**Background**

Our research group studies robots that inspect and work on tiled walls. Ordinary suction feet lose their grip where joints cross the rim. We need a wall-climbing suction cup robot for our own experiments, carrying known weights up an indoor test wall. We will build two a year.

**Goals**

- Climb a vertical wall of glazed tiles, 250 x 60 mm, with open joints 3 mm wide and 1 mm deep.
- Carry 11.5 kg: one barbell plate of 2.5 kg (160 x 26 mm) and six of 1.5 kg (128 x 22 mm), all with a 26 mm bore. We must be able to shift the small plates without drilling.
- Resist slipping at 1.5 times the loaded weight whenever it stands or moves.
- Climb at least 0.5 m a minute, and turn at least 10 degrees in one step.
- Step over ridges 3 mm high.

**Constraints**

- Mass without payload: 20 kg at most, for two people to lift onto the wall.
- It travels on a trolley of 1.3 x 1.0 m and must fit it without its tether.
- A tether is allowed. At the wall there are 48 V DC at up to 90 A behind a 100 A breaker, compressed air at 6 bar, and water at 6 bar and up to 15 l/min.
- It always climbs on a safety line. The line's shackle needs a 16 mm hole, and a caught fall pulls with 2.2 kN.
- A stop button must halt all motion without relying on software, and must not drop the robot.
- Water runs down the wall and over the robot. The room is at 10 to 30 C.
- Materials and bought parts: about 8,000 euros per robot.
- The maker is a university prototype workshop. It cannot pay for moulds or dies, and one technician assembles with hand tools.

# The design

**What the wall asks**

At the limits the robot weighs 20 + 11.5 = 31.5 kg, or 309 N. I take its centre of mass at 0.2 m from the wall, so it tips with 309 x 0.2 = 62 N m. A foot's chamber covers at most two long joints and one short one. That makes six crossings of 3 mm2, an 18 mm2 leak.

**1. Sealing over open joints**

A dry rim would let in about 18 mm2 x 200 m/s = 3.6 l/s of air per foot, far beyond a small pump. A vacuum pump for that flow weighs 3 kg or more, and six of them would take 18 of the 20 kg. Instead, a fan spins a ring of water against the chamber's wall. Water fills the joints, and the ring carries the pressure difference.

- The chamber is 94 mm across, the fan 90. At 100 rev/s, water turning with the fan between radii 40 and 47 mm can hold 0.5 x 1000 x 628² x (0.047² - 0.040²) = 120 kPa.
- A 10 W diaphragm pump, rated to -90 kPa, draws the air from the middle. Inside the 100 mm foam bore, an average of 64 kPa gives 500 N.
- The soft nitrile ring is 12 mm thick and stands 8 proud. At half thickness it carries 85 kPa x 5,830 mm2 = 496 N, so the base stops about 2 mm off the wall.

**2. Three feet always holding**

Wheels would have to slide a seal over every joint. Six jointed legs need some eighteen servo drives, which the price rules out. Two feet at a time would tip about the line between them. I use two Y-frames of three feet each, one above the other and facing opposite ways. One tripod holds while the other moves.

- Each foot stands 380 mm from its frame's centre; the trolley's width leaves little more. The tripod is 570 mm deep, so the top foot sees 62 / 0.57 = 108 N of pull.
- With wet friction taken as 0.4, a foot resists 200 N of shear, and three resist 600 N.

**3. Moving the frames past each other**

- **Stride:** 100 mm on two miniature rails, 104 mm apart. An air cylinder of 32 mm bore pushes with 465 N and pulls with 415, against at most 309. An electric screw would stop anywhere, but the gait needs only two ends and air costs less. Tipping puts 62 / 0.052 / 2 = 596 N on a carriage rated at 4.61 kN.
- **Steering:** a slewing bearing rated at 150 N m carries the upper frame, which turns 15 degrees each way. A self-locking 150 N strut on a 104 mm lever gives at least 14 N m over its travel. Half the loaded weight, 47 mm off the axis, needs 155 x 0.047 = 7.3 N m. Steering waits for half a stride, or neighbouring legs touch.
- **Lift:** 20 mm by a twin-rod cylinder on each leg. It pulls 283 N to raise a foot of about 1.6 kg. Its two 10 mm rods take the shear: 103 N x 89 mm / 196 mm3 = 47 MPa.

**4. Frames that are also mounting boards**

Both frames are 22 mm phenolic laminate. Aluminium of 10 mm would be as stiff, but it costs more router time and would leave only 3 mm under the stride cylinder's trough. Rows of slots save weight and take cable ties, so plates move without drilling. The outer arm sees 108 N x 290 mm / 3,065 mm3 = 10 MPa at its slots.

The frames lie 56 mm apart. A 56 mm bracket stands on each lower arm or hangs under each upper one, so all six legs are alike. Dowels locate it, and two M5 screws in barrel nuts clamp it. The seat should stay shut to an estimated 29 N m on an outer arm, against 103 N x (177 - 32) mm = 15 from the foot's pivot.

**5. Feet that follow the tiles**

A bent strip of stainless 430, 24 x 3 mm, bridges each cup and holds it on two bronze bushes. The cup tilts 5 degrees each way, to ledges. The cup is printed ABS in two glued halves, because its water channels then open at the joint and close in gables. Lacquer is to seal it, but isn't in the model yet.

**6. Water at 6 bar beside a printed cup**

A brass body and seat hold the 6 bar, so the print never does. A diaphragm and spring move a poppet on a 2.5 mm orifice and keep the reservoir near atmospheric pressure. Eight 3 mm holes feed the ring. A small bleed runs even on a tight wall: 0.35 l/min carries off 400 W at a rise of 16 K.

**7. Driving the fan and losing its heat**

The outrunner gives 9.8 A x 0.056 N m/A = 0.55 N m continuously, 346 W at 100 rev/s; the ring's drag must be measured against it. The motor stands on a 3 mm aluminium roof cooled by the ring, and the speed controller on an aluminium block in the feed water. A water-repellent membrane keeps motor, sensor and pump dry.

**8. Stopping without letting go**

The stop loop cuts the air valves' coils, the strut and the fans' run lines directly. The air valves close and the screw locks. A foot below -35 kPa keeps its fan through a comparator. The safety line has an eye in the lower frame's nose arm.

**9. Leads and hoses**

The tether brings 48 V in two 10 mm2 wires, a command lead, a 10 mm water hose and a 6 mm air tube. A clamp grips all but the water hose, and the wires and command lead end in a latching plug. Fuses, manifold, valves and controls sit under the lower frame. Looms hang in bows with slack for stride and steering. Slit grommets take leads with their plugs on.

**Making, at two robots a year**

- Frames, brackets and rail beds: phenolic laminate, routed or milled, with tapped or clearance holes.
- Carriage plate, hub rings, chamber roofs: laser-cut aluminium, then drilled; plate and rings are anodised. Bearing shim: laser-cut stainless.
- Stirrups: laser-cut and bent.
- Rod lug and regulator bodies: milled. Rail stops and heat blocks: sawn and drilled.
- Bonnets, regulator caps, seats, poppets and bushes: turned.
- Cups, fans, motor caps, clamps and spring plates: printed ABS. Boxes and hoods: printed PETG.
- Foam, gaskets and diaphragms: laser-cut.
- Regulator springs: coiled from stainless wire. Circuit boards: FR4, etched and populated.
- Bought: cylinders, strut, rails, bearing, motors, speed controllers, pumps, valves, fittings, seals and connectors.

**Assembly and service**

1. Glue each cup to its base over the roof; fit heat block, inserts, foam and bleed valve.
2. Add motor, membrane, fan and motor cap.
3. Drop the poppet into the regulator body and hang the body from its screwed seat; add diaphragm, spring and bonnet. It all unscrews again.
4. Fit hood, board, speed controller and pump, then hang the foot in its stirrup and cylinder.
5. Build the lower frame with brackets, stride cylinder, rails and controls.
6. Add carriage plate and bearing, then the upper frame with its brackets and strut already on it.
7. Screw on the six legs, label and lay the looms, close the lids and tie on the plates.

**Check against the brief**

- **Tiled wall:** to be tested. The feed should keep the ring full over an estimated 39 mm2 of joints, against 18.
- **Payload 11.5 kg:** to be tested by climbing. The rails hold, and so do the arms: 10 MPa in the outer ones and about 20 in the nose arm, which is hollowed underneath, even tripled at the slots' ends, against about 100 for the laminate. The lift cylinders' permitted side load and the bracket screws' clamp after creep, of which the seats need 15 / 29 = 52%, must be worked out before release. The small plates shift along the slots without drilling. In a caught fall the large plate pulls with 2,200 x 2.5 / 31.5 = 175 N. Two 2.5 mm ties of 80 N would hold 160 at best, so every plate has two 4.8 mm ties of 220 N, which hold up to 440.
- **Slip at 1.5 times:** 600 / 309 = 1.9 by calculation; friction to be tested.
- **Speed:** the moves take 6 s per 100 mm, or 1 m/min. The wait for vacuum is to be tested.
- **Turn:** met, 15 degrees against 10, after half a stride.
- **3 mm ridge:** a lifted foam ring clears 20 - 6 = 14 mm, less 5.8 for tilt and an estimated 2.6 for sag. That leaves 5.6; to be tested.
- **Mass:** to be weighed. Adding up the pieces gives an estimated 18.2 kg, above the 16.5 kg budget. The 1.8 kg left under the limit must also cover leads, hoses and glue, which are still to be added up.
- **Trolley:** met, 1.02 m over the cups, about 1.12 over hanging leads, and 0.9 wide when steered, against 1.3 x 1.0.
- **Power:** met by calculation, 62 A with all six feet working, 83 A at their peak and 6 x 14 + 3 = 87 A at the controllers' current limit, against 90.
- **Water:** met by calculation, 6 x 2 = 12 l/min against 15.
- **Safety line:** 16 mm eye met; 2.2 kN to be proof-loaded.
- **Stop:** provided in hardware, though the fans of holding feet run on so that the robot stays up; to be tested. Whether "all motion" allows that must be asked of the research group.
- **Wet wall, 10 to 30 C:** seals, gaskets, lacquer and the electronics' temperatures to be tested.
- **Cost:** not costed; parts and materials must be priced against the 8,000 euros before release. Air cylinders, laminate frames and printed cups serve it.
- **Workshop:** no moulds or dies, met by the processes above; assembly by one technician with hand tools is to be tried on the first robot.

Known weak spots: a foot that loses its supply keeps its vacuum on a tight wall but loses it over joints, hence the line; whether that is enough is an open question to the group. Pump, water valve and vent plug in side by side, so their leads are labelled, and each foot is tried on the ground before the first climb.

design.py (build123d, millimetres) builds the pieces and their assembly, and ends with product, the parts list, where each made piece names the folder of its shop programs. Its other words: bodies: what moves as one, the first standing still; joins: how the copies of a body hold; joints: a tree, each at 0 in the pose drawn; after: joints that move first; stops: copies that meet at the end of a range; loops: pins that close a linkage; cables: drawn only; order: each copy with the way it comes from, and how far; show: about six seconds of the product at work; bends: pressed aside as the other moves; carries: the load of its use; yearly: how many are made in a year; spec: the ratings, loads, sizes and flows of such a product; drives: what moves each axis; tools: tool points with their payload; balances: it walks, flies, swims or balances. Part 1 of 4:

FILE: design.py
"""Six-footed wall climber with water-ring suction feet. The wall is z = 0, and the robot climbs toward -x."""
import math

from build123d import *


# ---- Layout
REACH = 380  # frame centre to foot axis
INNER_X = -97  # inner frame's centre, from the steering axis
OUTER_ARMS, INNER_ARMS = (0, 120, 240), (180, 300, 60)
STRIDE, STEER, LIFT, TILT = 100, 15, 20, 5
FRAME_T, INNER_Z, OUTER_Z = 22, 99, 177
INNER_TOP, OUTER_TOP = INNER_Z + FRAME_T, OUTER_Z + FRAME_T
CLEAR = {2.2: 2.5, 3: 3.4, 4: 4.5, 5: 5.5}  # clearance holes
CORE = {3: 2.5, 4: 3.3, 5: 4.2, 16: 14.5}  # tap drills
COUNTERBORE, COUNTERSINK, M3_FLUSH = {4: 8, 5: 11}, {3: 9.2, 5: 11.3}, 6.8
M3_SUNK = 1.2  # the carriages' threads are only 4 deep, so their M3 x 8 screws lie below the plate's face
WASHERS = {3: (3.2, 7, 0.5), 4: (4.3, 9, 0.8), 5: (5.3, 10, 1), 6: (6.4, 24, 1.6), 10: (10.5, 20, 2), "4 large": (4.3, 12, 1)}  # bore, outside, thickness
PITCH = {3: 0.5, 4: 0.7, 5: 0.8, 6: 1}
PILOT, SMALL_PILOT = 2.3, 1.8  # for tapping screws of 2.9 and 2.2

# ---- Frames
ARM_W, CROTCH_R = 70, 70
SLOT_L, SLOT_W, SLOT_PITCH, SLOTS = 42, 8, 50, 5
SLOT_ROWS = ((25.5, 80), (8.5, 109))  # from the arm's middle, and the first slot's radius
END_SLOT_L, TIP_HOLE, TIP_HOLE_D = 21, (347.5, 6), 3.1  # a short slot ends each outer row; the bracket's dowels stand in the tip holes
HOLLOWS_FROM, HOLLOW_TO, HOLLOW_W, HOLLOW_DEEP, HOLLOW_CORNER = (190, 120, 120), 337, 61, 12, 6  # under the inner arms only, where a lifted, tilted foot's regulator cap rises 6 into it
INNER_SHORT, OUTER_SHORT = 1.5, 0.3  # the arms end so far short of the cylinders, so rod plate and stirrup pass with 2 to spare
EYE_AT, EYE_R, EYE_D, EYE_BLEND, EYE_CHAMFER = (340, -46), 18, 16, 6, 1.5  # the safety line's eye behind the nose bracket: 15 MPa under a caught fall of 2.2 kN
HUB_BORE = 26
TIE_GROOVE_W, TIE_GROOVE_DEEP, HUB_TIE_ANGLES = 8, 2.5, (157.5, 202.5)
DECK_REAR, DECK_HALF, DECK_FILLET, DECK_CORNER = 68, 80, 22, 6
FLARE_START, FLARE_END = -235, -165
FLARE_WINDOW, WINDOW_R = ((-222, 31), (-170, 31), (-170, 65)), 4
TROUGH_W, TROUGH_FRONT = 34.4, -254
DECK_WINDOWS = ((-49, 31, 94, 14), (-140, 27.5, 38, 12), (-185, 0, 118, 26), (-69, 0, 54, 26), (-10, 0, 36, 26))  # middle and size

# ---- Arm bracket and twin-rod lift cylinder
LIFT_T, LIFT_W, LIFT_H = 25, 62, 78
LIFT_BORE, LIFT_ROD, LIFT_ROD_Y, LIFT_PISTON = 20, 10, 14, 12
LIFT_PORTS = (26, 65)  # over the body's underside
LIFT_GROOVE, LIFT_SWITCH_Z, LIFT_SWITCH_L = (4, 3), 49, 22  # a reed switch in the inner groove reports the lifted foot
ROD_PLATE_T, ROD_PLATE_W, ROD_PLATE_SCREW_Y = 13, 24, 22
ARM_END = REACH - LIFT_T / 2
BRACKET_T, BRACKET_H, BRACKET_R, BRACKET_TAPER = 25, OUTER_Z - INNER_TOP, 8, 8  # it thins toward its free end, by so many degrees
BRACKET_POCKET, BRACKET_POCKET_Y, BRACKET_POCKET_DEEP = (16, 36), 13.5, 9.5
BRACKET_BLEND, BRACKET_TOE = 4, 3  # its inner face blends into the arm
BRACKET_SCREW_IN, BRACKET_SCREW_Y, BRACKET_DRILLED = 9, 19, 29
BARREL_D, BARREL_L, BARREL_HOLE, BARREL_UP = 10, 10, 10.2, 22  # barrel nuts, which the cylinder shuts in, take 3.5 kN from each arm screw
BRACKET_RELIEF, BRACKET_RELIEF_DEEP = (6, 23), 0.3
ARM_DOWEL_L, ARM_DOWEL_IN, ARM_DOWEL_HOLE = 16, 7, 8
LIFT_SCREW_Y, LIFT_SCREW_Z, LIFT_SCREW_SINK = 27.5, 15, 10
ARM_SCREW_SINK = 5

# ---- Stride
RAIL_Y, RAIL_L, RAIL_W, RAIL_H, RAIL_PITCH = 52, 200, 15, 10, 40  # miniature profile rail 15
BLOCK_L, BLOCK_W, BLOCK_TOP, BLOCK_GAP, BLOCK_HOLES, BLOCK_THREAD, BLOCK_X = 42, 32, 16, 4, (20, 25), 4, 26
RAIL_X = -STRIDE / 2  # the cylinder ends the stride 3 short of the rail stops, which only keep the carriages on
BED_W, BED_H, BED_LIP, BED_SUNK, BED_FLOAT = 18, 12, (2.5, 2), 1.5, 0.3  # each rail lies against its bed's lip, and each bed in a groove
BED_Y = RAIL_W / 2 + BED_LIP[0] - BED_W / 2
RAIL_Z = INNER_TOP + BED_H
STOP_L, STOP_W, STOP_H, STOP_SCREW_Y = 15, 32, 20, 9
PLATE_Z, PLATE_T, PLATE_HALF, PLATE_REAR, PLATE_SHOULDER = RAIL_Z + BLOCK_TOP, 6, 70, 47, -100
PLATE_TOP, PLATE_BORE = PLATE_Z + PLATE_T, 72
PLATE_HOLES = ((-198, -20, 24), (-157, -5, 28))
PLATE_WINDOWS, PLATE_WINDOW_W, PLATE_CORNER = ((-117, 32), (-78, 28)), 50, 8
RAM_Z, RAM_REAR, RAM_L, RAM_D, RAM_CAP, RAM_BORE = 131, 42, 160, 34, 20, 32
RAM_ROD, RAM_THREAD, RAM_PITCH, RAM_TAIL, RAM_TAIL_END, RAM_SCREW_Y = 12, 10, 1.25, 6, 162, 11
RAM_CAPS = (RAM_REAR - RAM_CAP / 2, RAM_REAR - RAM_L + RAM_CAP / 2)
RAM_TUBE_Y, RAM_TUBE_HOLE = 27, 14
TROUGH_Z = RAM_Z - RAM_D / 2
LUG_X, LUG_T, LUG_W, LUG_STEM, LUG_BAR, LUG_FOOT, LUG_SCREW_Y = -140, 16, 60, 26, 15, 13, 22
LUG_BORE, ROD_SLEEVE_D, ROD_SLEEVE_BORE, ROD_SLEEVE_L = 15, 13, 10.2, LUG_T + 0.2  # the nuts clamp a sleeve, on which the lug floats 1 each way

# ---- Steering
BEARING_BORE, BEARING_D, BEARING_T, BEARING_TRACK = 55, 120, 15, 85  # bolted slewing bearing
BEARING_INNER_PCD, BEARING_OUTER_PCD, BEARING_HOLES, BEARING_SINK = 65, 105, 8, 5.4
BEARING_CLOCK = 180 / BEARING_HOLES
SHIM_T, SHIM_BORE = 1, 92
BEARING_Z = PLATE_TOP + SHIM_T
RING_D, RING_T = 78, OUTER_Z - BEARING_Z - BEARING_T
STRUT_TIP, STRUT_LEVER = (-293, -60), 104
STRUT_HEEL = (STRUT_LEVER * math.cos(math.radians(OUTER_ARMS[1])), STRUT_LEVER * math.sin(math.radians(OUTER_ARMS[1])))
STRUT_L = math.dist(STRUT_TIP, STRUT_HEEL)
STRUT_ANGLE = math.degrees(math.atan2(STRUT_TIP[1] - STRUT_HEEL[1], STRUT_TIP[0] - STRUT_HEEL[0]))
STRUT_Z, STRUT_D, STRUT_ROD, STRUT_BARREL, STRUT_GLAND, STRUT_EYE, STRUT_TRAVEL = 166, 20, 12, 210, 7, 6, 30
BUSH_FLANGE_D, BUSH_FLANGE, BUSH_SLEEVE = 12, 5, 12.2

# ---- Stirrup
STIRRUP_T, STIRRUP_W, STIRRUP_HALF, STIRRUP_TOP, STIRRUP_FOOT, STIRRUP_R = 3, 24, 81, 84, 25, 3
PIVOT_Z, PIVOT_D, PIVOT_PLAY, STIRRUP_EYE_Z, STIRRUP_EYE_Y, STIRRUP_EYE = 32, 8, 0.8, 56, 36, 4
PIVOT_PILOT, PIVOT_FLANGE = 3, (11, 1)  # the bush stands so deep in the cup, and its flange keeps the stirrup's leg on
PIVOT_BUSH_L = PIVOT_PILOT + STIRRUP_T + 2 * PIVOT_PLAY + PIVOT_FLANGE[1]
INSERT_D, INSERT_L = 6, 8

# ---- Cup; x points away from the body
CUP_R, CUP_BASE, CUP_TOP, CUP_SHOULDER = 82, 8, 40, 14
CUP_JOINT = 24  # the cup is two glued halves, which print without support
CUP_HEEL = ((80, CUP_BASE), (83, 12), (93, 19), (98, 22))  # the underside rises toward the rim and under the lobe
LOBE_X, LOBE_R, LOBE_CHIN = -90, 36, 120
LOBE_FLANK = math.degrees(math.acos((CUP_R - LOBE_R) / LOBE_X))  # the way that the straight flank faces
FLAT_Y = STIRRUP_HALF - PIVOT_PLAY
CHAMBER_R, POCKET_R = 47, 31.5
# Soft nitrile foam, 85 kPa at half its thickness, drawn free. The 500 N of suction squeeze it by 6, which leaves the base 2 and the fan 4 off the wall.
# A landing foot's free ring so reaches 6 beyond the standing feet, and the loaded body's tipping takes 0.5 of that in a climb and 2.6 at the most.
FOAM_R, FOAM_T = (50, 66), 12
CUP_WALL, RELIEF_R, RELIEF_Z, RELIEF_RIBS, RELIEF_RIB, LEDGE_H = 4, (69, 78), 22, 8, 3, 8
RESERVOIR_R, RESERVOIR_Z, FEED_D, FEED_Z, FEEDS, FEED_CLOCK = (51, 67), (17, 31), 3, 18, 8, 10
BLEED_WAY, BLEED_Z, BLEED_ANGLE = (4, 2), 14.5, FEED_CLOCK + 180 / FEEDS  # even on a tight wall 0.35 l/min leave the ring, and take 400 W away 16 K warmer
BLEED_VALVE, BLEED_BORE, BLEED_BOSS = (8, 5), 3, 6.5  # a check valve ends the bleed, so a foot whose fan stops draws no air by it
HOLLOW_R, HOLLOW_Z, HOLLOW_RIB = (34, 45), 37, 15
RIM_HOLLOW_R, RIM_HOLLOW_Z, RIM_HOLLOWS = (70, 78), 35, ((50, 76), (104, 150), (205, 220), (230, 256), (284, 387))  # from angle to angle, between pivots, dowels, screws and regulator
CUP_SLOT_AT, CUP_SLOT = (28, 55), (8, 2, 2)
VENT_AT, TAP_AT, GALLERY_D, GALLERY_Z = (48, 110), (50, 137), 4, 32  # radius and angle of the vent and the sensor's tap, both on the dry side of the membrane; the vent valve turns 2.6 clear of the cap
LEAD_AT, LEAD_D, LEAD_CIRCLE, LEAD_WAY, BUNG_HOLE = (44, 192), 2.6, 2.1, (8, 10), 10  # the motor's three leads of 1.5 mm2
WET_R, WET_DEEP, WET_FLOOR, WET_DRAIN_X, WET_DRAIN, WET_RIB, WET_RIB_GAP = 28, 4.2, 3.3, -66, (6, 16), (5, 4), 0.3

# ---- Fan and its motor
ROOF_SEAT_R = CHAMBER_R + 1
ROOF_R, ROOF_T, AIR_HOLE_R, AIR_HOLE_D, AIR_HOLES = ROOF_SEAT_R - 0.2, 3, 27, 6, 16
SHAFT_SEAL_D, SHAFT_SEAL_T = 12, 2
MEMBRANE_R, MEMBRANE_T = (18, 35), 0.2  # under the roof, inside the water ring's 40: motor, sensor, vent valve and pump all stay dry
CHAMBER_ROOF = CUP_JOINT - ROOF_T
FAN_R, FAN_Z, FAN_H, BLADES, BLADE_T, FAN_HUB, FAN_HUB_H, FAN_NUT_ROOM = 45, 10, 9.5, 12, 2.4, 20, 10.3, (13, 5)
FAN_PIN_D, FAN_PIN_L, FAN_PIN_Z, FAN_PIN_ANGLE, FAN_SLOT = 2, 16, 18.5, 45, 2.2
MOTOR_D, MOTOR_H, MOTOR_BASE, MOTOR_SHAFT, MOTOR_STUD, MOTOR_PCD, MOTOR_THREAD = 56, 28, 44, 6, 4, 25, 6
FAN_SEAT = FAN_Z + FAN_NUT_ROOM[1]  # the nut clamps its washer to the shaft's shoulder here, so the hub lies unloaded between washer and pin
CAP_R, CAP_H, CAP_BORE_R, CAP_FLANGE_R, CAP_FLANGE_T, CAP_ROOF, CAP_EAR_AT, CAP_EAR_R = 32, 24, 29.5, 36.5, 4, 4, 39, 5
CAP_PORT, CAP_PORT_BOSS, CAP_RING, CAP_RING_RIB = (10, 10), (12, 7.6), (17, 10, 0.8), 2  # a sunk ring sets off the boss in the cap's middle
CAP_SEAL, O_RING_GROOVE = (65, 2), (2.8, 1.5)  # bore and cord; width and depth

# ---- Water regulator
BONNET_R, BONNET_FLANGE, BONNET_H, BONNET_NECK_R, BONNET_SCREW_R = 38, 4, 26, 15, 34
BONNET_RIM, BONNET_WAIST, BONNET_RIB_W, BONNET_THREAD_Z = 6, (29, 12), 4, 17
DIAPHRAGM_R, DIAPHRAGM_T, DIAPHRAGM_ROOM = 31.2, 1, (31.5, 0.75)  # the bonnet lands on the cup with the rubber squeezed by a quarter
KNOB_D, KNOB_H, KNOB_THREAD, KNOB_PITCH, KNOB_THREAD_L, KNOB_RECESS = 30, 10, 16, 1.5, 8, 6
BODY_W, BODY_H, BODY_BACK, BODY_END, BODY_PLAY = 14, 15, 7, 14, 0.2  # brass like its seat and fitting, it holds the 6 bar; it hangs from the seat in a trench that is open below
INLET_Z, INLET_D, INLET_THREAD, INLET_DRILLED, POPPET_ROOM, POPPET_GUIDE = 6.5, 3, 5.5, 7.5, 10.5, (3.7, 13.5)
SEAT_THREAD, SEAT_PITCH, SEAT_L, SEAT_TAPPED, SEAT_RELIEF, SEAT_NECK, SEAT_FLATS, SEAT_HEAD = 8, 1, 7, 8.5, (6.7, 1.5), 12, 17, 2.5
SEAT_BORE, ORIFICE, ORIFICE_L = 4.8, 2.5, 2  # wide open it passes 2.4 l/min, or 2 with six feet running, which keeps the ring full over 39 mm2 of joints
SEAT_SEAL, SEAT_SEAL_ROOM, FLOOR_SEAL, FLOOR_SEAL_ROOM = (SEAT_THREAD, 1), (10.4, 0.8), (SEAT_NECK, 1.5), (16, 1.2)
POPPET_D, POPPET_STEM, POPPET_LIFT = 3.5, 1.5, 0.8
SEAT_Z = CUP_TOP - WET_DEEP - WET_FLOOR
BODY_Z, ORIFICE_Z = SEAT_Z - BODY_H, WET_FLOOR + SEAT_HEAD - ORIFICE_L
POPPET_Z = SEAT_Z - POPPET_GUIDE[1]
SPRING_PLATE_D, SPRING_PLATE_T = 38, 2
SPRING_D, SPRING_WIRE, SPRING_COILS, SPRING_FREE = 11, 0.8, 6, 31  # 6.1 N, and the diaphragm's 1.2, against 2.9 N of 6 bar on the orifice: it opens under 2.5 kPa, and the rim keeps 1.5 or more over 26 mm2 of joints
SPRING_Z = CUP_TOP + DIAPHRAGM_T + SPRING_PLATE_T
SPRING_L = CUP_TOP + BONNET_H - KNOB_THREAD_L + KNOB_RECESS - SPRING_Z

# ---- What rides on a foot
PUMP_ANGLE, PUMP_X, PUMP_HEAD, PUMP_CAN_Y, PUMP_CAN_D, PUMP_CAN_H = 12, 55, (36, 58, 26), -11, 35, 44
PUMP_SCREWS, PUMP_BARBS, PUMP_COVER_SCREWS = ((-10, 24), (10, 24), (-14.5, -25.5)), ((-7, 14), (7, 14)), [(y, z) for y in (-22, 22) for z in (3, 22)]
HOOD_ANGLE, HOOD_X, HOOD_SIZE, HOOD_WALL, HOOD_R, HOOD_LID_T = -59, 45, (58, 38, 23), 2, 3, 2.5
HOOD_EAR_AT, HOOD_EAR, HOOD_PILOT, HOOD_SCREWS, HOOD_CORNER, HOOD_POST, HOOD_GASKET_W = 33.5, (8, 3), 7.5, (25, 15), 4.8, 4.4, 3.5
BOARD_T, FOOT_BOARD_Z, FOOT_BOARD_PLAY, FOOT_BOARD_SCREWS, FOOT_SENSOR_AT = 1.6, 6.6, 0.3, ((-23.7, 0), (23.7, -7.4)), (-5.5, 5.5)
FOOT_SOCKETS = {"bus": (-16.2, -13.5), "lift": (-7, -13.5), "vent": (3.4, -13.5), "water": (10.7, -13.5), "pump": (18, -13.5), "fan": (-15.2, 13.5), "supply": (4.5, 13.5)}
# Slit grommets in open notches: the leads are laid in with their plugs on, above the mated plugs, and the lid's gasket presses the slits shut.
GROMMET_LIP, GROMMET_SLIT = 1, 0.2
HOOD_NOTCH, HOOD_WAY_DOWN = (20, 8), 4
HOOD_WAYS, HOOD_WAY_D = [(3 * k - 7.5, HOOD_WAY_DOWN) for k in range(6)], 1.5  # toward the pump
LOOM_WAYS, LOOM_WAY_D = [(4.5 * k - 6.75, HOOD_WAY_DOWN) for k in range(4)], 2  # toward the stirrup's leg
GASKET_T, GASKET_ROOM, GASKET_W = 2, 1.4, 4.5  # foam under the lids of the hoods and the box, drawn free
SENSOR_TUBE, PLUG_TOP = 4, 6
ESC_ANGLE, ESC_X, ESC_SIZE, ESC_SCREWS, ESC_SINK = -123, 57, (24, 42, 10), ((0, -7), (0, 7)), (6.5, 2)
# The controller stands in heat paste on a block, and that on the chamber roof's tongue in the feed water: 9 W of loss cross 2.3 K/W, and it stays under 65 C.
HEAT_BLOCK, HEAT_THREAD, HEAT_DRILLED, TONGUE_END, GLUE_GAP = (10, 24, 20), 9.5, 12, 63, 0.1
HEAT_PLAY = (0.2, 0.3)  # in the cup's pocket, at each drawn side of the block and at each sawn end; the epoxy fills it and seals the reservoir
SPLICE_SIZE, SPLICE_Y = (18, 18, 8), (18.5, 0)
COIL_SIZE, COIL_Z, VALVE_PORT_Z, VALVE_PORT_X, VALVE_TIE_Z = (STIRRUP_W, 32, 28), 49, 29, 26, (58, 68)
VALVE_Y = STIRRUP_HALF + STIRRUP_T + COIL_SIZE[1] / 2
FITTING_L, ELBOW_H, ELBOW_L = 10, 9, 15
TIE_W, TIE_T, PUMP_TIE_Z = 2.5, 1, 7
FEED_LEAD, LEAD_TIE_Y = 3, -64  # the fan's two leads are tied to the stirrup ahead of their lever connectors

# ---- Under the inner frame
BOX_X, BOX_SIZE, BOX_WALL, BOX_R, LID_T = -262, (134, 66, 28), 2.4, 8, 3
BOX_H = BOX_SIZE[2] + GASKET_ROOM + LID_T
BOX_SCREWS, BOX_POST, LID_SCREWS, LID_POST, LID_RIB, LID_RIB_Y = ((-10, -16), (-10, 16)), 9.8, (60, 26), 6, (100, 2.4, 5), 27
MAIN_BOARD, MAIN_BOARD_SCREWS = (108, 58), (50, 25)
MAIN_SOCKETS = {"supply": (48, 13), "ground station": (48, -5), "valve island": (-24, -23.5), "strut": (12.75, -23.5), "reed switches": (33, -24), **{f"foot {k + 1}": (11.2 * k - 16, 24) for k in range(6)}}
BOX_NOTCH_Y, BOX_NOTCH, BOX_WAYS, BOX_WAY_D = 11, (16, 11), [(y, down) for down in (3.5, 7.5) for y in (5, 0, -5)], 2
BOX_TIE_X = -258
FUSES_AT, FUSES_SIZE, FUSES_SCREW_X = (-50, -44), (96, 52, 16), 53
ISLAND_AT, ISLAND_SIZE, ISLAND_SCREW_Y, ISLAND_VALVE = (-35, 38), (46, 54, 26), 32, (102, 10.5, 29)
MANIFOLD_AT, MANIFOLD_SIZE, MANIFOLD_SCREW_X = (-139, -52), (42, 28, 16), 25
CROSS_AT, CROSS_L, CROSS_T, CROSS_HOLE = (-140, 56), 38, 11, 9
UNIT_EAR = 5
SOCKET_AT, SOCKET_SIZE, SOCKET_SCREW_Y, SOCKET_POLE, PLUG_L = (51, 0), (26, 36, 20), 8, 6.5, 26
CLAMP_AT, CLAMP_SIZE, CLAMP_SCREW_X, CLAMP_GRIP = (44, 71), (46, 14, 9), 18, 0.92  # its grooves are so much smaller than what they grip
CLAMP_WAYS = {"air": (-10, 6), "plus": (-2, 7), "command": (4, 3), "minus": (10, 7)}  # place and diameter
TETHER, TETHER_ANGLE, WATER_HOSE = ((106, 137, 204), (178, 179, 202), (355, 327, 192), (543, 464, 179), (741, 623, 164)), 38, 10
TETHER_LOOP = ((-1.5, 7), (-3.5, 5), (-3.5, -5), (-1.5, -7), (8, -7.6), (13, -3), (13.2, 6), (9.5, 8.6))  # round the bundle
HOOK_X, HOOK_Z, LOOP_D = -30, 138, 1.5  # from the nose foot; hook and loop are for handling, and carry no fall
LOOP_TAIL, LOOP_TAIL_ANGLE, LOOP_SLEEVES, LOOP_SLEEVE = 72, 245, (10, 36), (4.5, 8)

# ---- Payload: diameter, thickness, rim, hub diameter and recess of the barbell plates
BIG_WEIGHT, SMALL_WEIGHT, WEIGHT_BORE, WEIGHT_EDGE = (160, 26, 14, 54, 6), (128, 22, 12, 50, 4), 26, 6
WEIGHTS = ((273, 120), (254, 60), (245, 60), (241, 60), (259, 120), (258, 120))  # each arm's radius, and its ties' angle
PLATE_TIE = (4.8, 1.3)  # width and thickness; in a caught fall the large plate pulls with 175 N on two ties of 220
TIE_BORE, TIE_WALL, TIE_EDGE = WEIGHT_BORE / 2 - 0.25, 33.6, 41.9  # along a tie, from its plate's axis
ROUND_HUB = ((TIE_BORE, -RING_T), (RING_D / 2, -RING_T))
ROUND_ARM = ((TIE_BORE, HOLLOW_DEEP - FRAME_T), (TIE_WALL, -FRAME_T), (TIE_EDGE, -FRAME_T))
ROUND_OUTER_ARM = ((TIE_BORE, -FRAME_T), (TIE_EDGE, -FRAME_T))

UP = (Align.CENTER, Align.CENTER, Align.MIN)
DOWN = (Align.CENTER, Align.CENTER, Align.MAX)
OUT = (Align.MIN, Align.CENTER)
FLIP, TO_X, TO_Y, FROM_X, FROM_Y = Rot(180, 0, 0), Rot(0, 90, 0), Rot(-90, 0, 0), Rot(0, -90, 0), Rot(90, 0, 0)  # +z to -z, +x, +y, -x, -y


def polar(radius, angle):
    return radius * math.cos(math.radians(angle)), radius * math.sin(math.radians(angle))


def turned(point, angle, x=0):
    """A point of a part that stands x from the origin and is turned by angle."""
    return polar(math.hypot(point[0] + x, point[1]), angle + math.degrees(math.atan2(point[1], point[0] + x)))


def corners(x, y):
    return [(a * x, b * y) for a in (-1, 1) for b in (-1, 1)]


def circle_of(radius, count, first=0):
    return [polar(radius, first + k * 360 / count) for k in range(count)]


def spread(points, z, way=Rot(0, 0, 0), on=Pos(0, 0, 0)):
    return [on * Pos(x, y, z) * way for x, y in points]


def half_section(*points):
    """A closed outline of (radius, z), to revolve about z."""
    with BuildSketch(Plane.XZ) as sketch:
        with BuildLine():
            Polyline(*points, close=True)
        make_face()
    return sketch.sketch


def tapped_hole(d, depth, drilled):
    """A blind thread that runs down from z = 0, with the tap drill's run-out and point."""
    r = CORE[d] / 2
    with BuildPart() as hole:
        revolve(half_section((0, 0), (d / 2, 0), (d / 2, -depth), (r, -depth), (r, -drilled), (0, -drilled - 0.6 * r)), Axis.Z)
    return hole.part


# ---- Hole patterns
ARM_SCREWS = [(ARM_END - BRACKET_SCREW_IN, s * BRACKET_SCREW_Y) for s in (-1, 1)]
OUTER_ARM_SCREWS = [turned(p, a) for a in OUTER_ARMS for p in ARM_SCREWS]
INNER_ARM_SCREWS = [(INNER_X + x, y) for a in INNER_ARMS for x, y in (turned(p, a) for p in ARM_SCREWS)]
RAIL_HOLES = [RAIL_PITCH * k for k in range(-2, 3)]
RAIL_SCREWS = [(RAIL_X + x, s * RAIL_Y) for s in (-1, 1) for x in RAIL_HOLES]
STOPS = [(RAIL_X + x, y) for x, y in corners((RAIL_L + STOP_L) / 2, RAIL_Y)]
STOP_SCREWS = [(x, y + s * STOP_SCREW_Y) for x, y in STOPS for s in (-1, 1)]
BLOCKS = corners(BLOCK_X, RAIL_Y)
BLOCK_SCREWS_IN, BLOCK_SCREWS_OUT = ([(x + s * BLOCK_HOLES[0] / 2, y + math.copysign(BLOCK_HOLES[1] / 2, y) * side) for x, y in BLOCKS for s in (-1, 1)] for side in (-1, 1))
RAM_SCREWS = [(x, s * RAM_SCREW_Y) for x in RAM_CAPS for s in (-1, 1)]
LUG_SCREWS = [(LUG_X, s * LUG_SCREW_Y) for s in (-1, 1)]
INNER_RING_SCREWS = circle_of(BEARING_INNER_PCD / 2, BEARING_HOLES)
OUTER_RING_SCREWS = circle_of(BEARING_OUTER_PCD / 2, BEARING_HOLES, BEARING_CLOCK)
UNIT_SCREWS = [(x + s * dx, y + s * dy) for (x, y), dx, dy in ((FUSES_AT, FUSES_SCREW_X, 0), (ISLAND_AT, 0, ISLAND_SCREW_Y), (MANIFOLD_AT, MANIFOLD_SCREW_X, 0)) for s in (-1, 1)]
TETHER_SCREWS = [(x + s * dx, y + s * dy) for (x, y), dx, dy in ((SOCKET_AT, 0, SOCKET_SCREW_Y), (CLAMP_AT, CLAMP_SCREW_X, 0)) for s in (-1, 1)]
CROSS_SCREWS = [(CROSS_AT[0] + s * CROSS_HOLE, CROSS_AT[1] + s * CROSS_HOLE) for s in (-1, 1)]
ARM_DOWELS = [(TIP_HOLE[0], s * TIP_HOLE[1]) for s in (-1, 1)]
TIP_HOLES = [turned(p, a) for a in OUTER_ARMS for p in ARM_DOWELS]
INNER_TIP_HOLES = [(INNER_X + x, y) for a in INNER_ARMS for x, y in (turned(p, a) for p in ARM_DOWELS)]
EYE = (INNER_X - EYE_AT[0], -EYE_AT[1])
BARREL_NUTS = [(s * BRACKET_SCREW_Y, BARREL_UP - BRACKET_H / 2) for s in (-1, 1)]
BRACKET_DOWELS = [(y, -BRACKET_H / 2, ARM_END - x) for x, y in ARM_DOWELS]
BLEED_AT = polar(sum(RELIEF_R) / 2, BLEED_ANGLE)
HOOD_EARS = [(HOOD_EAR[0] / 2, s * HOOD_EAR_AT) for s in (-1, 1)]
END_SLOTS = [(SLOT_ROWS[0][1] + SLOTS * SLOT_PITCH - (SLOT_L - END_SLOT_L) / 2, s * SLOT_ROWS[0][0]) for s in (-1, 1)]
BOX_FIXINGS = [(BOX_X + x, y) for x, y in BOX_SCREWS]
CAP_SCREWS = circle_of(CAP_EAR_AT, 4, 45)
LEAD_WAYS = circle_of(LEAD_CIRCLE, 3)
BONNET_SCREWS = circle_of(BONNET_SCREW_R, 4, 45)
MOTOR_SCREWS = circle_of(MOTOR_PCD / 2, 4)
LIFT_SCREWS = [(y, s * LIFT_SCREW_Z) for y in (-LIFT_SCREW_Y, 0, LIFT_SCREW_Y) for s in (-1, 1)]


def slot_places(first):
    """Slot centres of an arm along +x, from that radius outward."""
    return [(start + k * SLOT_PITCH, s * y) for y, start in SLOT_ROWS for s in (-1, 1) for k in range(SLOTS) if start + k * SLOT_PITCH >= first]


NOSE_FIRST_SLOT, SIDE_FIRST_SLOT = 200, 100


def arm_slots(arms, firsts, x=0):
    with BuildSketch() as slots:
        for angle, first in zip(arms, firsts):
            with Locations(Location((x, 0), angle)):
                with Locations(*slot_places(first)):
                    SlotOverall(SLOT_L, SLOT_W)
                with Locations(*END_SLOTS):
                    SlotOverall(END_SLOT_L, SLOT_W)
    return slots.sketch


def arm_hollows():
    with BuildSketch() as hollows:
        for angle, start in zip(INNER_ARMS, HOLLOWS_FROM):
            with Locations(Location((INNER_X, 0), angle) * Pos(start, 0)):
                RectangleRounded(HOLLOW_TO - start, HOLLOW_W, HOLLOW_CORNER, align=OUT)
    return hollows.sketch


def outer_outline():
    with BuildSketch() as outline:
        for angle in OUTER_ARMS:
            with Locations(Rot(0, 0, angle)):
                Rectangle(ARM_END - OUTER_SHORT, ARM_W, align=OUT)
        fillet([v for v in outline.vertices() if math.hypot(v.X, v.Y) < ARM_W], CROTCH_R)
    return outline.sketch


def tie_groove():
    """The way for one of the middle plate's ties."""
    with BuildSketch() as groove:
        SlotOverall(CROTCH_R, TIE_GROOVE_W, align=OUT)
    return groove.sketch


def make_outer_frame():
    with BuildPart() as frame:
        extrude(outer_outline(), FRAME_T)
        extrude(arm_slots(OUTER_ARMS, (0, 0, 0)), FRAME_T, mode=Mode.SUBTRACT)
        with Locations((0, 0, FRAME_T)):
            Hole(HUB_BORE / 2)
            with Locations(*INNER_RING_SCREWS):
                Hole(CLEAR[5] / 2)
            with Locations(STRUT_HEEL):
                Hole(CLEAR[4] / 2)
            with Locations(*TIP_HOLES):
                Hole(TIP_HOLE_D / 2)
            with Locations(*OUTER_ARM_SCREWS):
                CounterBoreHole(CLEAR[5] / 2, COUNTERBORE[5] / 2, ARM_SCREW_SINK)
        for angle in HUB_TIE_ANGLES:
            extrude(Pos(0, 0, FRAME_T) * Rot(0, 0, angle) * tie_groove(), -TIE_GROOVE_DEEP, mode=Mode.SUBTRACT)
    return frame.part


def inner_outline():
    """Three arms round a deck for the rails, drawn about the steering axis."""
    side = [(FLARE_START, ARM_W / 2), (FLARE_END, DECK_HALF), (DECK_REAR, DECK_HALF)]
    with BuildSketch() as outline:
        Polygon(*[(x, -y) for x, y in side], *side[::-1], align=None)
        for angle in INNER_ARMS:
            with Locations(Location((INNER_X, 0), angle)):
                Rectangle(ARM_END - INNER_SHORT, ARM_W, align=OUT)
        fillet([v for v in outline.vertices() if FLARE_START - 1 < v.X < DECK_REAR - 1 and abs(v.Y) < DECK_HALF + 1], DECK_FILLET)
        fillet([v for v in outline.vertices() if abs(v.X - DECK_REAR) < 0.01], DECK_CORNER)
        with Locations(EYE):
            Circle(EYE_R)
        fillet([v for v in outline.vertices() if math.dist((v.X, v.Y), EYE) < EYE_R + 0.01 and abs(v.Y - ARM_W / 2) < 0.01], EYE_BLEND)
    return outline.sketch


def inner_windows():
    with BuildSketch() as windows:
        Polygon(*FLARE_WINDOW, align=None)
        for x, y, length, width in DECK_WINDOWS:
            with Locations((x, y)):
                Rectangle(length, width)
        fillet(windows.vertices(), WINDOW_R)
        mirror(about=Plane.XZ)
    return windows.sketch


def trough_outline():
    """For the stride cylinder; it is open at the rear."""
    with BuildSketch() as trough:
        with Locations((TROUGH_FRONT, 0)):
            RectangleRounded(DECK_REAR + DECK_CORNER + 1 - TROUGH_FRONT, TROUGH_W, DECK_CORNER, align=OUT)
    return trough.sketch


def bed_grooves():
    """The bed at -y lies against its groove's flank; the other floats, and is screwed down as the carriages set it."""
    with BuildSketch() as grooves:
        with Locations((RAIL_X, BED_Y - RAIL_Y - BED_FLOAT), (RAIL_X, BED_Y + RAIL_Y)):
            RectangleRounded(RAIL_L + 2 * WINDOW_R, BED_W + 2 * BED_FLOAT, WINDOW_R)
    return grooves.sketch


def make_inner_frame():
    with BuildPart() as frame:
        extrude(inner_outline(), FRAME_T)
        extrude(arm_slots(INNER_ARMS, (NOSE_FIRST_SLOT, SIDE_FIRST_SLOT, SIDE_FIRST_SLOT), INNER_X), FRAME_T, mode=Mode.SUBTRACT)
        extrude(arm_hollows(), HOLLOW_DEEP, mode=Mode.SUBTRACT)
        extrude(Plane.XY.offset(FRAME_T) * bed_grooves(), -BED_SUNK, mode=Mode.SUBTRACT)
        extrude(inner_windows(), FRAME_T, dir=(0, 0, 1), mode=Mode.SUBTRACT)
        extrude(Plane.XY.offset(FRAME_T) * trough_outline(), TROUGH_Z - INNER_TOP, mode=Mode.SUBTRACT)
        with Locations(*spread(INNER_ARM_SCREWS, 0, FLIP)):
            CounterBoreHole(CLEAR[5] / 2, COUNTERBORE[5] / 2, ARM_SCREW_SINK)
        with Locations(*spread([EYE], FRAME_T), *spread([EYE], 0, FLIP)):
            CounterSinkHole(EYE_D / 2, EYE_D / 2 + EYE_CHAMFER, counter_sink_angle=90)
        with Locations((0, 0, FRAME_T)):
            with Locations(*RAM_SCREWS):
                Hole(CLEAR[5] / 2)
            with Locations(*INNER_TIP_HOLES):
                Hole(TIP_HOLE_D / 2)
            with Locations(*[(x, RAM_TUBE_Y) for x in RAM_CAPS]):
                Hole(RAM_TUBE_HOLE / 2)
            with Locations(*RAIL_SCREWS):
                Hole(3 / 2)  # tapped M3
            with Locations(*STOP_SCREWS, *UNIT_SCREWS, *BOX_FIXINGS, *TETHER_SCREWS, *CROSS_SCREWS):
                Hole(4 / 2)  # tapped M4
    return frame.part


def bracket_outline():
    with BuildSketch() as outline:
        Rectangle(ARM_W, BRACKET_H)
        fillet(outline.vertices().group_by(Axis.Y)[-1], BRACKET_R)
    return outline.sketch


def bracket_pockets():
    with BuildSketch() as pockets:
        with GridLocations(2 * BRACKET_POCKET_Y, 1, 2, 1):
            RectangleRounded(*BRACKET_POCKET, WINDOW_R)
    return pockets.sketch


def make_arm_bracket():
    """The cylinder lies against z = 0, and the side at -y against the arm."""
    with BuildPart() as bracket:
        extrude(bracket_outline(), BRACKET_T + BRACKET_TOE)
        extrude(Plane.XY.offset(BRACKET_T) * bracket_pockets(), -BRACKET_POCKET_DEEP, mode=Mode.SUBTRACT)
        with Locations(*[(x, y, BRACKET_T) for x, y in LIFT_SCREWS]):
            CounterBoreHole(CLEAR[4] / 2, COUNTERBORE[4] / 2, LIFT_SCREW_SINK)
        with BuildSketch(Plane.YZ):  # the slope and its blend
            with Locations(Location((-BRACKET_H / 2, BRACKET_T), -BRACKET_TAPER) * Pos(EDGE, 0)):
                RectangleRounded(2 * BRACKET_H, BRACKET_T, BRACKET_BLEND, align=Align.MIN)
        extrude(amount=ARM_W, both=True, mode=Mode.SUBTRACT)
        with Locations(*[Pos(s * BRACKET_SCREW_Y, -BRACKET_H / 2, BRACKET_SCREW_IN) * FROM_Y for s in (-1, 1)]):
            Cylinder(CLEAR[5] / 2, BRACKET_DRILLED, align=DOWN, mode=Mode.SUBTRACT)
        with Locations(*BARREL_NUTS):
            Cylinder(BARREL_HOLE / 2, BRACKET_SCREW_IN + BARREL_L / 2, align=UP, mode=Mode.SUBTRACT)
        with Locations((0, -BRACKET_H / 2, BRACKET_RELIEF[0])):
            Box(ARM_W, 2 * BRACKET_RELIEF_DEEP, BRACKET_RELIEF[1] - BRACKET_RELIEF[0], align=UP, mode=Mode.SUBTRACT)
        with Locations(*[Pos(*p) * FROM_Y for p in BRACKET_DOWELS]):
            Cylinder(DOWEL_D / 2, ARM_DOWEL_HOLE, align=DOWN, mode=Mode.SUBTRACT)  # reamed
    return bracket.part


def bed_outline():
    with BuildSketch() as outline:
        with Locations((0, BED_Y)):
            Rectangle(RAIL_L, BED_W)
    return outline.sketch


def make_rail_bed():
    """The rail stands on z = 0."""
    with BuildPart() as bed:
        extrude(bed_outline(), -BED_H - BED_SUNK)
        with Locations((0, (RAIL_W + BED_LIP[0]) / 2)):
            Box(RAIL_L, *BED_LIP, align=UP)
        with Locations(*[(x, 0) for x in RAIL_HOLES]):
            Hole(CLEAR[3] / 2)
    return bed.part


def make_rail_stop():
    with BuildPart() as stop:
        Box(STOP_L, STOP_W, STOP_H, align=UP)
        with Locations(*[(0, s * STOP_SCREW_Y, STOP_H) for s in (-1, 1)]):
            Hole(CLEAR[4] / 2)
    return stop.part


def plate_blank():
    """The carriage plate as the laser cuts it."""
    tip_r = PLATE_HALF + STRUT_TIP[1]
    dx, dy = PLATE_SHOULDER - STRUT_TIP[0], PLATE_HALF - STRUT_TIP[1]
    slant = math.atan2(dy, dx) - math.asin(tip_r / math.hypot(dx, dy))
    with BuildSketch() as blank:
        Polygon((STRUT_TIP[0] - tip_r / math.tan(slant / 2), -PLATE_HALF), (PLATE_REAR, -PLATE_HALF), (PLATE_REAR, PLATE_HALF), (PLATE_SHOULDER, PLATE_HALF), align=None)
        fillet(blank.vertices().sort_by(Axis.X)[0], tip_r)
        fillet(blank.vertices().group_by(Axis.X)[-1], WINDOW_R)
        Circle(BEARING_D / 2)
        Circle(PLATE_BORE / 2, mode=Mode.SUBTRACT)
        for x, y, d in PLATE_HOLES:
            with Locations((x, y)):
                Circle(d / 2, mode=Mode.SUBTRACT)
        for x, length in PLATE_WINDOWS:
            with Locations((x, 0)):
                RectangleRounded(length, PLATE_WINDOW_W, PLATE_CORNER, mode=Mode.SUBTRACT)
    return blank.sketch


def make_carriage_plate():
    with BuildPart() as plate:
        extrude(plate_blank(), PLATE_T)
        with Locations((0, 0, PLATE_T)):
            with Locations(*BLOCK_SCREWS_OUT):
                Hole(CLEAR[3] / 2)
            with Locations(*BLOCK_SCREWS_IN):
                CounterSinkHole(CLEAR[3] / 2, COUNTERSINK[3] / 2, counter_sink_angle=90)
            with Locations(*LUG_SCREWS):
                CounterSinkHole(CLEAR[5] / 2, COUNTERSINK[5] / 2, counter_sink_angle=90)
            with Locations(*OUTER_RING_SCREWS):
                Hole(5 / 2)  # tapped M5
            with Locations(STRUT_TIP):
                Hole(4 / 2)  # tapped M4
    return plate.part


def lug_outline():
    top = PLATE_Z - RAM_Z
    with BuildSketch() as outline:
        with Locations((0, top)):
            Rectangle(LUG_W, LUG_BAR, align=(Align.CENTER, Align.MAX))
            Rectangle(LUG_STEM, top + LUG_FOOT, align=(Align.CENTER, Align.MAX))
        fillet([v for v in outline.vertices() if abs(v.X) < LUG_STEM], DECK_CORNER)
    return outline.sketch


def make_rod_lug():
    with BuildPart() as lug:
        extrude(lug_outline(), LUG_T)
        Cylinder(LUG_BORE / 2, LUG_T, align=UP, mode=Mode.SUBTRACT)
        with Locations(*[Pos(s * LUG_SCREW_Y, PLATE_Z - RAM_Z, LUG_T / 2) * TO_Y for s in (-1, 1)]):
            Cylinder(5 / 2, LUG_BAR, align=DOWN, mode=Mode.SUBTRACT)  # tapped M5
    return lug.part


def drilled_ring(d, bore, holes=(), hole_d=0):
    with BuildSketch() as ring:
        Circle(d / 2)
        Circle(bore / 2, mode=Mode.SUBTRACT)
        for hole in holes:
            with Locations(hole):
                Circle(hole_d / 2, mode=Mode.SUBTRACT)
    return ring.sketch


def make_bearing_shim():
    with BuildPart() as shim:
        extrude(drilled_ring(BEARING_D, SHIM_BORE, OUTER_RING_SCREWS, CLEAR[5]), SHIM_T)
    return shim.part


def make_hub_ring():
    with BuildPart() as ring:
        extrude(drilled_ring(RING_D, HUB_BORE, INNER_RING_SCREWS, CLEAR[5]), RING_T)
    return ring.part


STRUT_BUSH_D, STRUT_BUSH_BORE, PIVOT_BUSH_D, PIVOT_BUSH_BORE, EDGE = STRUT_EYE - 0.06, 4.1, PIVOT_D - 0.2, 5.1, 0.3


def make_strut_bush():
    r, top = STRUT_BUSH_D / 2, BUSH_FLANGE + BUSH_SLEEVE
    with BuildPart() as bush:
        revolve(half_section((STRUT_BUSH_BORE / 2, 0), (BUSH_FLANGE_D / 2, 0), (BUSH_FLANGE_D / 2, BUSH_FLANGE), (r, BUSH_FLANGE), (r, top - EDGE), (r - EDGE, top), (STRUT_BUSH_BORE / 2, top)), Axis.Z)
    return bush.part


def make_pivot_bush():
    r, bore, flange, neck = PIVOT_BUSH_D / 2, PIVOT_BUSH_BORE / 2, PIVOT_FLANGE[0] / 2, PIVOT_BUSH_L - PIVOT_FLANGE[1]
    with BuildPart() as bush:
        revolve(half_section((bore, 0), (r - EDGE, 0), (r, EDGE), (r, neck), (flange, neck), (flange, PIVOT_BUSH_L), (bore, PIVOT_BUSH_L)), Axis.Z)
    return bush.part


def make_stirrup():
    half, high = STIRRUP_HALF + STIRRUP_T, STIRRUP_TOP - STIRRUP_FOOT
    with BuildPart() as stirrup:
        with BuildSketch(Plane.YZ) as section:
            Rectangle(2 * half, high, align=(Align.CENTER, Align.MAX))
            with Locations((0, -STIRRUP_T)):
                Rectangle(2 * STIRRUP_HALF, high, align=(Align.CENTER, Align.MAX), mode=Mode.SUBTRACT)
            fillet(section.vertices().group_by(Axis.Y)[-2], STIRRUP_R)
            fillet(section.vertices().group_by(Axis.Y)[-1], STIRRUP_R + STIRRUP_T)
        extrude(amount=STIRRUP_W / 2, both=True)
        with GridLocations(1, 2 * ROD_PLATE_SCREW_Y, 1, 2):
            Hole(CLEAR[4] / 2)
        with GridLocations(1, 2 * STIRRUP_EYE_Y, 1, 2):
            Hole(STIRRUP_EYE / 2)
        for z, d in ((PIVOT_Z, PIVOT_D), (STIRRUP_EYE_Z, STIRRUP_EYE)):
            with Locations(Pos(0, 0, z - STIRRUP_TOP) * TO_Y):
                Cylinder(d / 2, 2 * half, mode=Mode.SUBTRACT)
    return stirrup.part


def ring_channel(radii, z):
    """The section of a ring channel from the cup's joint to z; it closes in a gable, so that it prints."""
    (r0, r1), eaves = radii, z - math.copysign(GABLE, z - CUP_JOINT)
    return half_section((r0, CUP_JOINT), (r0, eaves), ((r0 + r1) / 2, z), (r1, eaves), (r1, CUP_JOINT))


PORT_INSERT_L, PILOT_DEEP, GABLE = 6, 10, 6.5
DOWEL_D, DOWEL_L, DOWEL_HOLE, DOWELS = 3, 12, 6.5, circle_of(sum(RELIEF_R) / 2, 2, 45)


def cup_outline():
    (x0, y0), (x1, y1) = polar(CUP_R, LOBE_FLANK), polar(LOBE_R, LOBE_FLANK)
    with BuildSketch() as outline:
        with BuildLine():
            ThreePointArc((x0, -y0), (CUP_R, 0), (x0, y0))
            Line((x0, y0), (LOBE_X + x1, y1))
            ThreePointArc((LOBE_X + x1, y1), (LOBE_X - LOBE_R, 0), (LOBE_X + x1, -y1))
            Line((LOBE_X + x1, -y1), (x0, -y0))
        make_face()
    return outline.sketch


def body_trench(width=BODY_W + 2 * BODY_PLAY):
    """For the regulator's body, its fitting and its tube; a wider one opens toward the lobe's tip."""
    with BuildSketch() as trench:
        with Locations((LOBE_X + BODY_W / 2 + BODY_PLAY, -BODY_BACK - BODY_PLAY)):
            Rectangle(width, CUP_R, align=(Align.MAX, Align.MIN))
    return trench.sketch

def make_cup_base():
    """The half that faces the wall: fan chamber, the roof's seat, foam groove and the reservoir's floor."""
    with BuildPart() as base:
        extrude(Plane.XY.offset(CUP_BASE) * cup_outline(), CUP_JOINT - CUP_BASE, dir=(0, 0, 1))
        with Locations((0, 0, CUP_JOINT)):  # ledges under the stirrup's legs, which end the tilt
            Box(STIRRUP_W + 2, 2 * (STIRRUP_HALF + STIRRUP_T), LEDGE_H, align=DOWN)
        revolve(half_section((0, 0), (CUP_HEEL[0][0], 0), *CUP_HEEL, (CUP_HEEL[-1][0], CUP_JOINT), (0, CUP_JOINT)), Axis.Z, mode=Mode.INTERSECT)
        with BuildSketch():  # pockets between the ribs under the rim
            Circle(RELIEF_R[1])
            Circle(RELIEF_R[0], mode=Mode.SUBTRACT)
            with PolarLocations(0, RELIEF_RIBS):
                Rectangle(2 * CUP_R, RELIEF_RIB, align=OUT, mode=Mode.SUBTRACT)
            with Locations(*DOWELS):
                Circle(CUP_WALL + 0.5, mode=Mode.SUBTRACT)
            with Locations(BLEED_AT):
                Circle(BLEED_BOSS, mode=Mode.SUBTRACT)
        extrude(amount=RELIEF_Z, dir=(0, 0, 1), mode=Mode.SUBTRACT)
        revolve(half_section((0, 0), (CHAMBER_R, 0), (CHAMBER_R, CHAMBER_ROOF - 1.1), (ROOF_SEAT_R, CHAMBER_ROOF), (ROOF_SEAT_R, CUP_JOINT), (0, CUP_JOINT)), Axis.Z, mode=Mode.SUBTRACT)
        revolve(half_section((FOAM_R[0], 0), (FOAM_R[1], 0), (FOAM_R[1], FOAM_T), (FOAM_R[0], FOAM_T)), Axis.Z, mode=Mode.SUBTRACT)
        revolve(ring_channel(RESERVOIR_R, RESERVOIR_Z[0]), Axis.Z, mode=Mode.SUBTRACT)
        with Locations(*[Rot(0, 0, k * 360 / FEEDS + FEED_CLOCK) * Pos(0, 0, FEED_Z) * TO_X for k in range(FEEDS)]):
            Cylinder(FEED_D / 2, sum(RESERVOIR_R) / 2, align=UP, mode=Mode.SUBTRACT)
        with Locations(Location((0, 0, BLEED_Z), BLEED_ANGLE)):  # from the chamber, under the reservoir, to the check valve
            Box(sum(RELIEF_R) / 2 + BLEED_WAY[0] / 2, *BLEED_WAY, align=(*OUT, Align.CENTER), mode=Mode.SUBTRACT)
        with Locations(*spread([BLEED_AT], CUP_BASE, FLIP)):
            CounterBoreHole(BLEED_BORE / 2, BLEED_VALVE[0] / 2 + GLUE_GAP, BLEED_VALVE[1], BLEED_Z - CUP_BASE)
        with Locations(Location((0, 0, CHAMBER_ROOF), ESC_ANGLE)):  # for the roof's tongue
            Box(TONGUE_END + 2 * GLUE_GAP, HEAT_BLOCK[1] + 4 * GLUE_GAP, ROOF_T, align=(*OUT, Align.MIN), mode=Mode.SUBTRACT)
        extrude(body_trench(LOBE_R), CUP_JOINT, mode=Mode.SUBTRACT)
        with Locations(*[(x, y, CUP_JOINT) for x, y in DOWELS]):
            Hole(DOWEL_D / 2 + 0.1, DOWEL_HOLE)
    return base.part


def make_cup():
    """The half that carries motor, pump and regulator, with the ways for air and water."""
    pilots = [turned(p, PUMP_ANGLE) for p in CAP_SCREWS] + [turned(p, PUMP_ANGLE, PUMP_X) for p in PUMP_SCREWS] + [(LOBE_X + x, y) for x, y in BONNET_SCREWS]
    with BuildPart() as hollow:  # a closed ring that saves weight, with a pillar round each screw and a rib round each way
        revolve(ring_channel(HOLLOW_R, HOLLOW_Z), Axis.Z)
        with Locations(*pilots):
            Cylinder(3.5, CUP_TOP, align=UP, mode=Mode.SUBTRACT)
        with Locations(*[Rot(0, 0, angle) for _, angle in (VENT_AT, TAP_AT, LEAD_AT)]):
            Box(CUP_R, HOLLOW_RIB, CUP_TOP, align=(*OUT, Align.MIN), mode=Mode.SUBTRACT)
    with BuildPart() as cup:
        extrude(Plane.XY.offset(CUP_JOINT) * cup_outline(), CUP_TOP - CUP_JOINT, dir=(0, 0, 1))
        fillet(cup.edges().group_by(Axis.Z)[-1], CUP_SHOULDER)
        with Locations((0, 0, CUP_JOINT)):
            with Locations((LOBE_X, 0)):  # regulator's seat
                Cylinder(BONNET_R, CUP_TOP - CUP_JOINT, align=UP)
            with GridLocations(1, 2 * (FLAT_Y + 5), 1, 2):
                Box(2 * STIRRUP_W, 10, CUP_TOP, align=UP, mode=Mode.SUBTRACT)
        with BuildSketch(Plane.YZ) as lugs:  # pivot lugs, with a lead-in for the stirrup
            with Locations((0, CUP_JOINT)):
                Rectangle(2 * FLAT_Y, CUP_TOP - CUP_JOINT, align=(Align.CENTER, Align.MIN))
            chamfer(lugs.vertices().group_by(Axis.Y)[-1], 1)
        extrude(amount=STIRRUP_W / 2 + 1, both=True)
        revolve(half_section((LOBE_CHIN, CUP_JOINT), (LOBE_CHIN + CUP_TOP, CUP_JOINT), (LOBE_CHIN + CUP_TOP, CUP_JOINT + CUP_TOP)), Axis.Z, mode=Mode.SUBTRACT)
        # motor pocket, the reservoir's roof, the galleries to vent and sensor, and the way for the motor's leads
        Cylinder(POCKET_R, CUP_TOP, align=UP, mode=Mode.SUBTRACT)
        revolve(ring_channel(RESERVOIR_R, RESERVOIR_Z[1]), Axis.Z, mode=Mode.SUBTRACT)
        add(hollow.part, mode=Mode.SUBTRACT)
        for start, end in RIM_HOLLOWS:
            revolve(Rot(0, 0, start) * ring_channel(RIM_HOLLOW_R, RIM_HOLLOW_Z), Axis.Z, end - start, mode=Mode.SUBTRACT)
        for radius, angle in (VENT_AT, TAP_AT):
            with Locations(Rot(0, 0, angle) * Pos(0, 0, GALLERY_Z) * TO_X):
                Cylinder(GALLERY_D / 2, radius, align=UP, mode=Mode.SUBTRACT)
            with Locations((*polar(radius, angle), CUP_TOP)):  # for the M5 port insert
                Cylinder(INSERT_D / 2, CUP_TOP - GALLERY_Z + INSERT_D / 2, align=DOWN, mode=Mode.SUBTRACT)
        with Locations(Location((0, 0, CUP_JOINT), LEAD_AT[1])):
            Box(LEAD_AT[0], *LEAD_WAY, align=(*OUT, Align.MIN), mode=Mode.SUBTRACT)
        with Locations((*polar(*LEAD_AT), CUP_TOP)):
            Hole(BUNG_HOLE / 2, CUP_TOP - CUP_JOINT - CUP_WALL)
        with Locations(Rot(0, 0, ESC_ANGLE) * Pos(ESC_X, 0)):
            Box(HEAT_BLOCK[0] + 2 * HEAT_PLAY[0], HEAT_BLOCK[1] + 2 * HEAT_PLAY[1], CUP_TOP, align=UP, mode=Mode.SUBTRACT)
        with BuildSketch(Plane.XY.offset(CUP_TOP)):
            with Locations(CUP_SLOT_AT):
                SlotOverall(*CUP_SLOT[:2])
        extrude(amount=-CUP_SLOT[2], mode=Mode.SUBTRACT)
        # regulator: wet room, the seat's way through its floor, the body's trench, and the way on to the reservoir
        with Locations((LOBE_X, 0, CUP_TOP)):
            Cylinder(WET_R, WET_DEEP, align=DOWN, mode=Mode.SUBTRACT)
            CounterBoreHole(SEAT_NECK / 2 + BODY_PLAY, FLOOR_SEAL_ROOM[0] / 2, WET_DEEP + FLOOR_SEAL_ROOM[1])
        extrude(body_trench(), SEAT_Z + BODY_PLAY / 2, mode=Mode.SUBTRACT)  # the seat tightens on the body, not on the print
        with Locations((LOBE_X, 0, CUP_TOP - WET_DEEP)):  # ribs that catch the spring plate if the reservoir runs dry under vacuum
            with PolarLocations((SPRING_PLATE_D - WET_RIB[0]) / 2 + 1, 4, 45):
                Box(*WET_RIB, WET_DEEP - WET_RIB_GAP, align=UP)
        with BuildSketch():
            with Locations((WET_DRAIN_X, 0)):
                RectangleRounded(*WET_DRAIN, 2.5)
        extrude(amount=CUP_TOP, mode=Mode.SUBTRACT)
        with Locations(*[Pos(0, s * FLAT_Y, PIVOT_Z) * way for s, way in ((1, TO_Y), (-1, FROM_Y))]):
            Cylinder(PIVOT_BUSH_D / 2 + 0.05, PIVOT_PILOT, align=DOWN, mode=Mode.SUBTRACT)
            Cylinder(INSERT_D / 2, PIVOT_PILOT + INSERT_L + 2, align=DOWN, mode=Mode.SUBTRACT)
        with Locations(*[(x, y, CUP_JOINT) for x, y in DOWELS]):
            Cylinder(DOWEL_D / 2 + 0.1, DOWEL_HOLE, align=UP, mode=Mode.SUBTRACT)
        with Locations(*[(x, y, CUP_TOP) for x, y in pilots]):
            Hole(PILOT / 2, PILOT_DEEP)
        with Locations(*spread([turned(p, HOOD_ANGLE, HOOD_X) for p in HOOD_EARS], CUP_TOP)):
            Hole(PILOT / 2, HOOD_PILOT)
    return cup.part


def make_foam_ring():
    with BuildPart() as ring:
        extrude(drilled_ring(2 * FOAM_R[1], 2 * FOAM_R[0]), FOAM_T)
    return ring.part


def roof_blank():
    with BuildSketch() as blank:
        Circle(ROOF_R)
        with Locations(Rot(0, 0, ESC_ANGLE)):  # the tongue under the heat block
            Rectangle(TONGUE_END, HEAT_BLOCK[1], align=OUT)
        with PolarLocations(AIR_HOLE_R, AIR_HOLES):  # air leaves by these, behind the membrane
            Circle(AIR_HOLE_D / 2, mode=Mode.SUBTRACT)
    return blank.sketch


def make_chamber_roof():
    """The motor stands on it in heat paste. Its 41 W of loss cross 0.2 K/W to the water ring: the seat stays under 50 C, the winding near 110 C."""
    with BuildPart() as roof:
        extrude(roof_blank(), ROOF_T)
        Hole(SHAFT_SEAL_D / 2)  # reamed
        with Locations(*spread(MOTOR_SCREWS, 0, FLIP)):  # the screws' heads are set in sealant
            CounterSinkHole(CLEAR[3] / 2, M3_FLUSH / 2, counter_sink_angle=90)
    return roof.part


def make_heat_block():
    with BuildPart() as block:
        Box(*HEAT_BLOCK, align=UP)
        with Locations(*spread(ESC_SCREWS, HEAT_BLOCK[2])):
            add(tapped_hole(3, HEAT_THREAD, HEAT_DRILLED), mode=Mode.SUBTRACT)
    return block.part


def make_fan():
    with BuildPart() as fan:
        with BuildSketch():
            with PolarLocations(0, BLADES):
                Rectangle(FAN_R, BLADE_T, align=OUT)
        extrude(amount=FAN_H)
        Cylinder(FAN_HUB / 2, FAN_HUB_H, align=UP)
        Hole(MOTOR_SHAFT / 2)  # reamed
        Cylinder(FAN_NUT_ROOM[0] / 2, FAN_NUT_ROOM[1], align=UP, mode=Mode.SUBTRACT)
        with Locations(Pos(0, 0, FAN_PIN_Z - FAN_SLOT / 2 - FAN_Z) * Rot(0, 0, FAN_PIN_ANGLE)):  # the drive pin's slot
            Box(FAN_PIN_L + 0.4, FAN_SLOT, FAN_H, align=UP, mode=Mode.SUBTRACT)
    return fan.part


def make_motor_cap():
    groove_r, ceiling = sum(CAP_SEAL) / 2, CAP_H - CAP_ROOF
    with BuildPart() as cap:
        Cylinder(CAP_R, CAP_H, align=UP)
        chamfer(cap.edges().filter_by(GeomType.CIRCLE).sort_by(Axis.Z)[-1], 1.5)
        with BuildSketch():
            Circle(CAP_FLANGE_R)
            with Locations(*CAP_SCREWS):
                Circle(CAP_EAR_R)
                Circle(CLEAR[3] / 2, mode=Mode.SUBTRACT)
        extrude(amount=CAP_FLANGE_T)
        revolve(half_section((0, 0), (POCKET_R - 0.2, 0), (POCKET_R - 0.2, -2.4), (POCKET_R - 0.8, -3), (0, -3)), Axis.Z)  # spigot
        with Locations((0, 0, ceiling)):
            Cylinder(CAP_BORE_R, 2 * CAP_H, align=DOWN, mode=Mode.SUBTRACT)
        r0, r1 = groove_r - O_RING_GROOVE[0] / 2, groove_r + O_RING_GROOVE[0] / 2
        revolve(half_section((r0, 0), (r1, 0), (r1, O_RING_GROOVE[1]), (r0, O_RING_GROOVE[1])), Axis.Z, mode=Mode.SUBTRACT)
        with Locations((*CAP_PORT, CAP_H)):  # for the M5 port insert
            Cylinder(CAP_PORT_BOSS[0] / 2, CAP_PORT_BOSS[1], align=DOWN)
            Hole(INSERT_D / 2)
        with BuildSketch(Plane.XY.offset(CAP_H)):
            add(drilled_ring(*CAP_RING[:2]))
            Rectangle(CAP_RING[0], CAP_RING_RIB, mode=Mode.SUBTRACT)
        extrude(amount=-CAP_RING[2], mode=Mode.SUBTRACT)
    return cap.part


BONNET_DOME = ((BONNET_WAIST[0] - 1.5, BONNET_WAIST[1] + 1), (23.5, 20), (BONNET_NECK_R, BONNET_H - 1))
BONNET_ROOM = ((DIAPHRAGM_ROOM[0], 0), DIAPHRAGM_ROOM, (WET_R - 1, DIAPHRAGM_ROOM[1]), (WET_R - 1, BONNET_WAIST[1] - 3), (23.5, BONNET_THREAD_Z), (KNOB_THREAD / 2 + 1, BONNET_THREAD_Z))


def bonnet_bays():
    """The four bays between the flange's ribs."""
    with BuildSketch() as bays:
        Circle(BONNET_R + 12)
        Circle(BONNET_WAIST[0] + 0.5, mode=Mode.SUBTRACT)
        with PolarLocations(0, 4):
            Rectangle(2 * BONNET_R, BONNET_RIB_W, align=OUT, mode=Mode.SUBTRACT)
        fillet(bays.vertices(), WINDOW_R)
    return bays.sketch
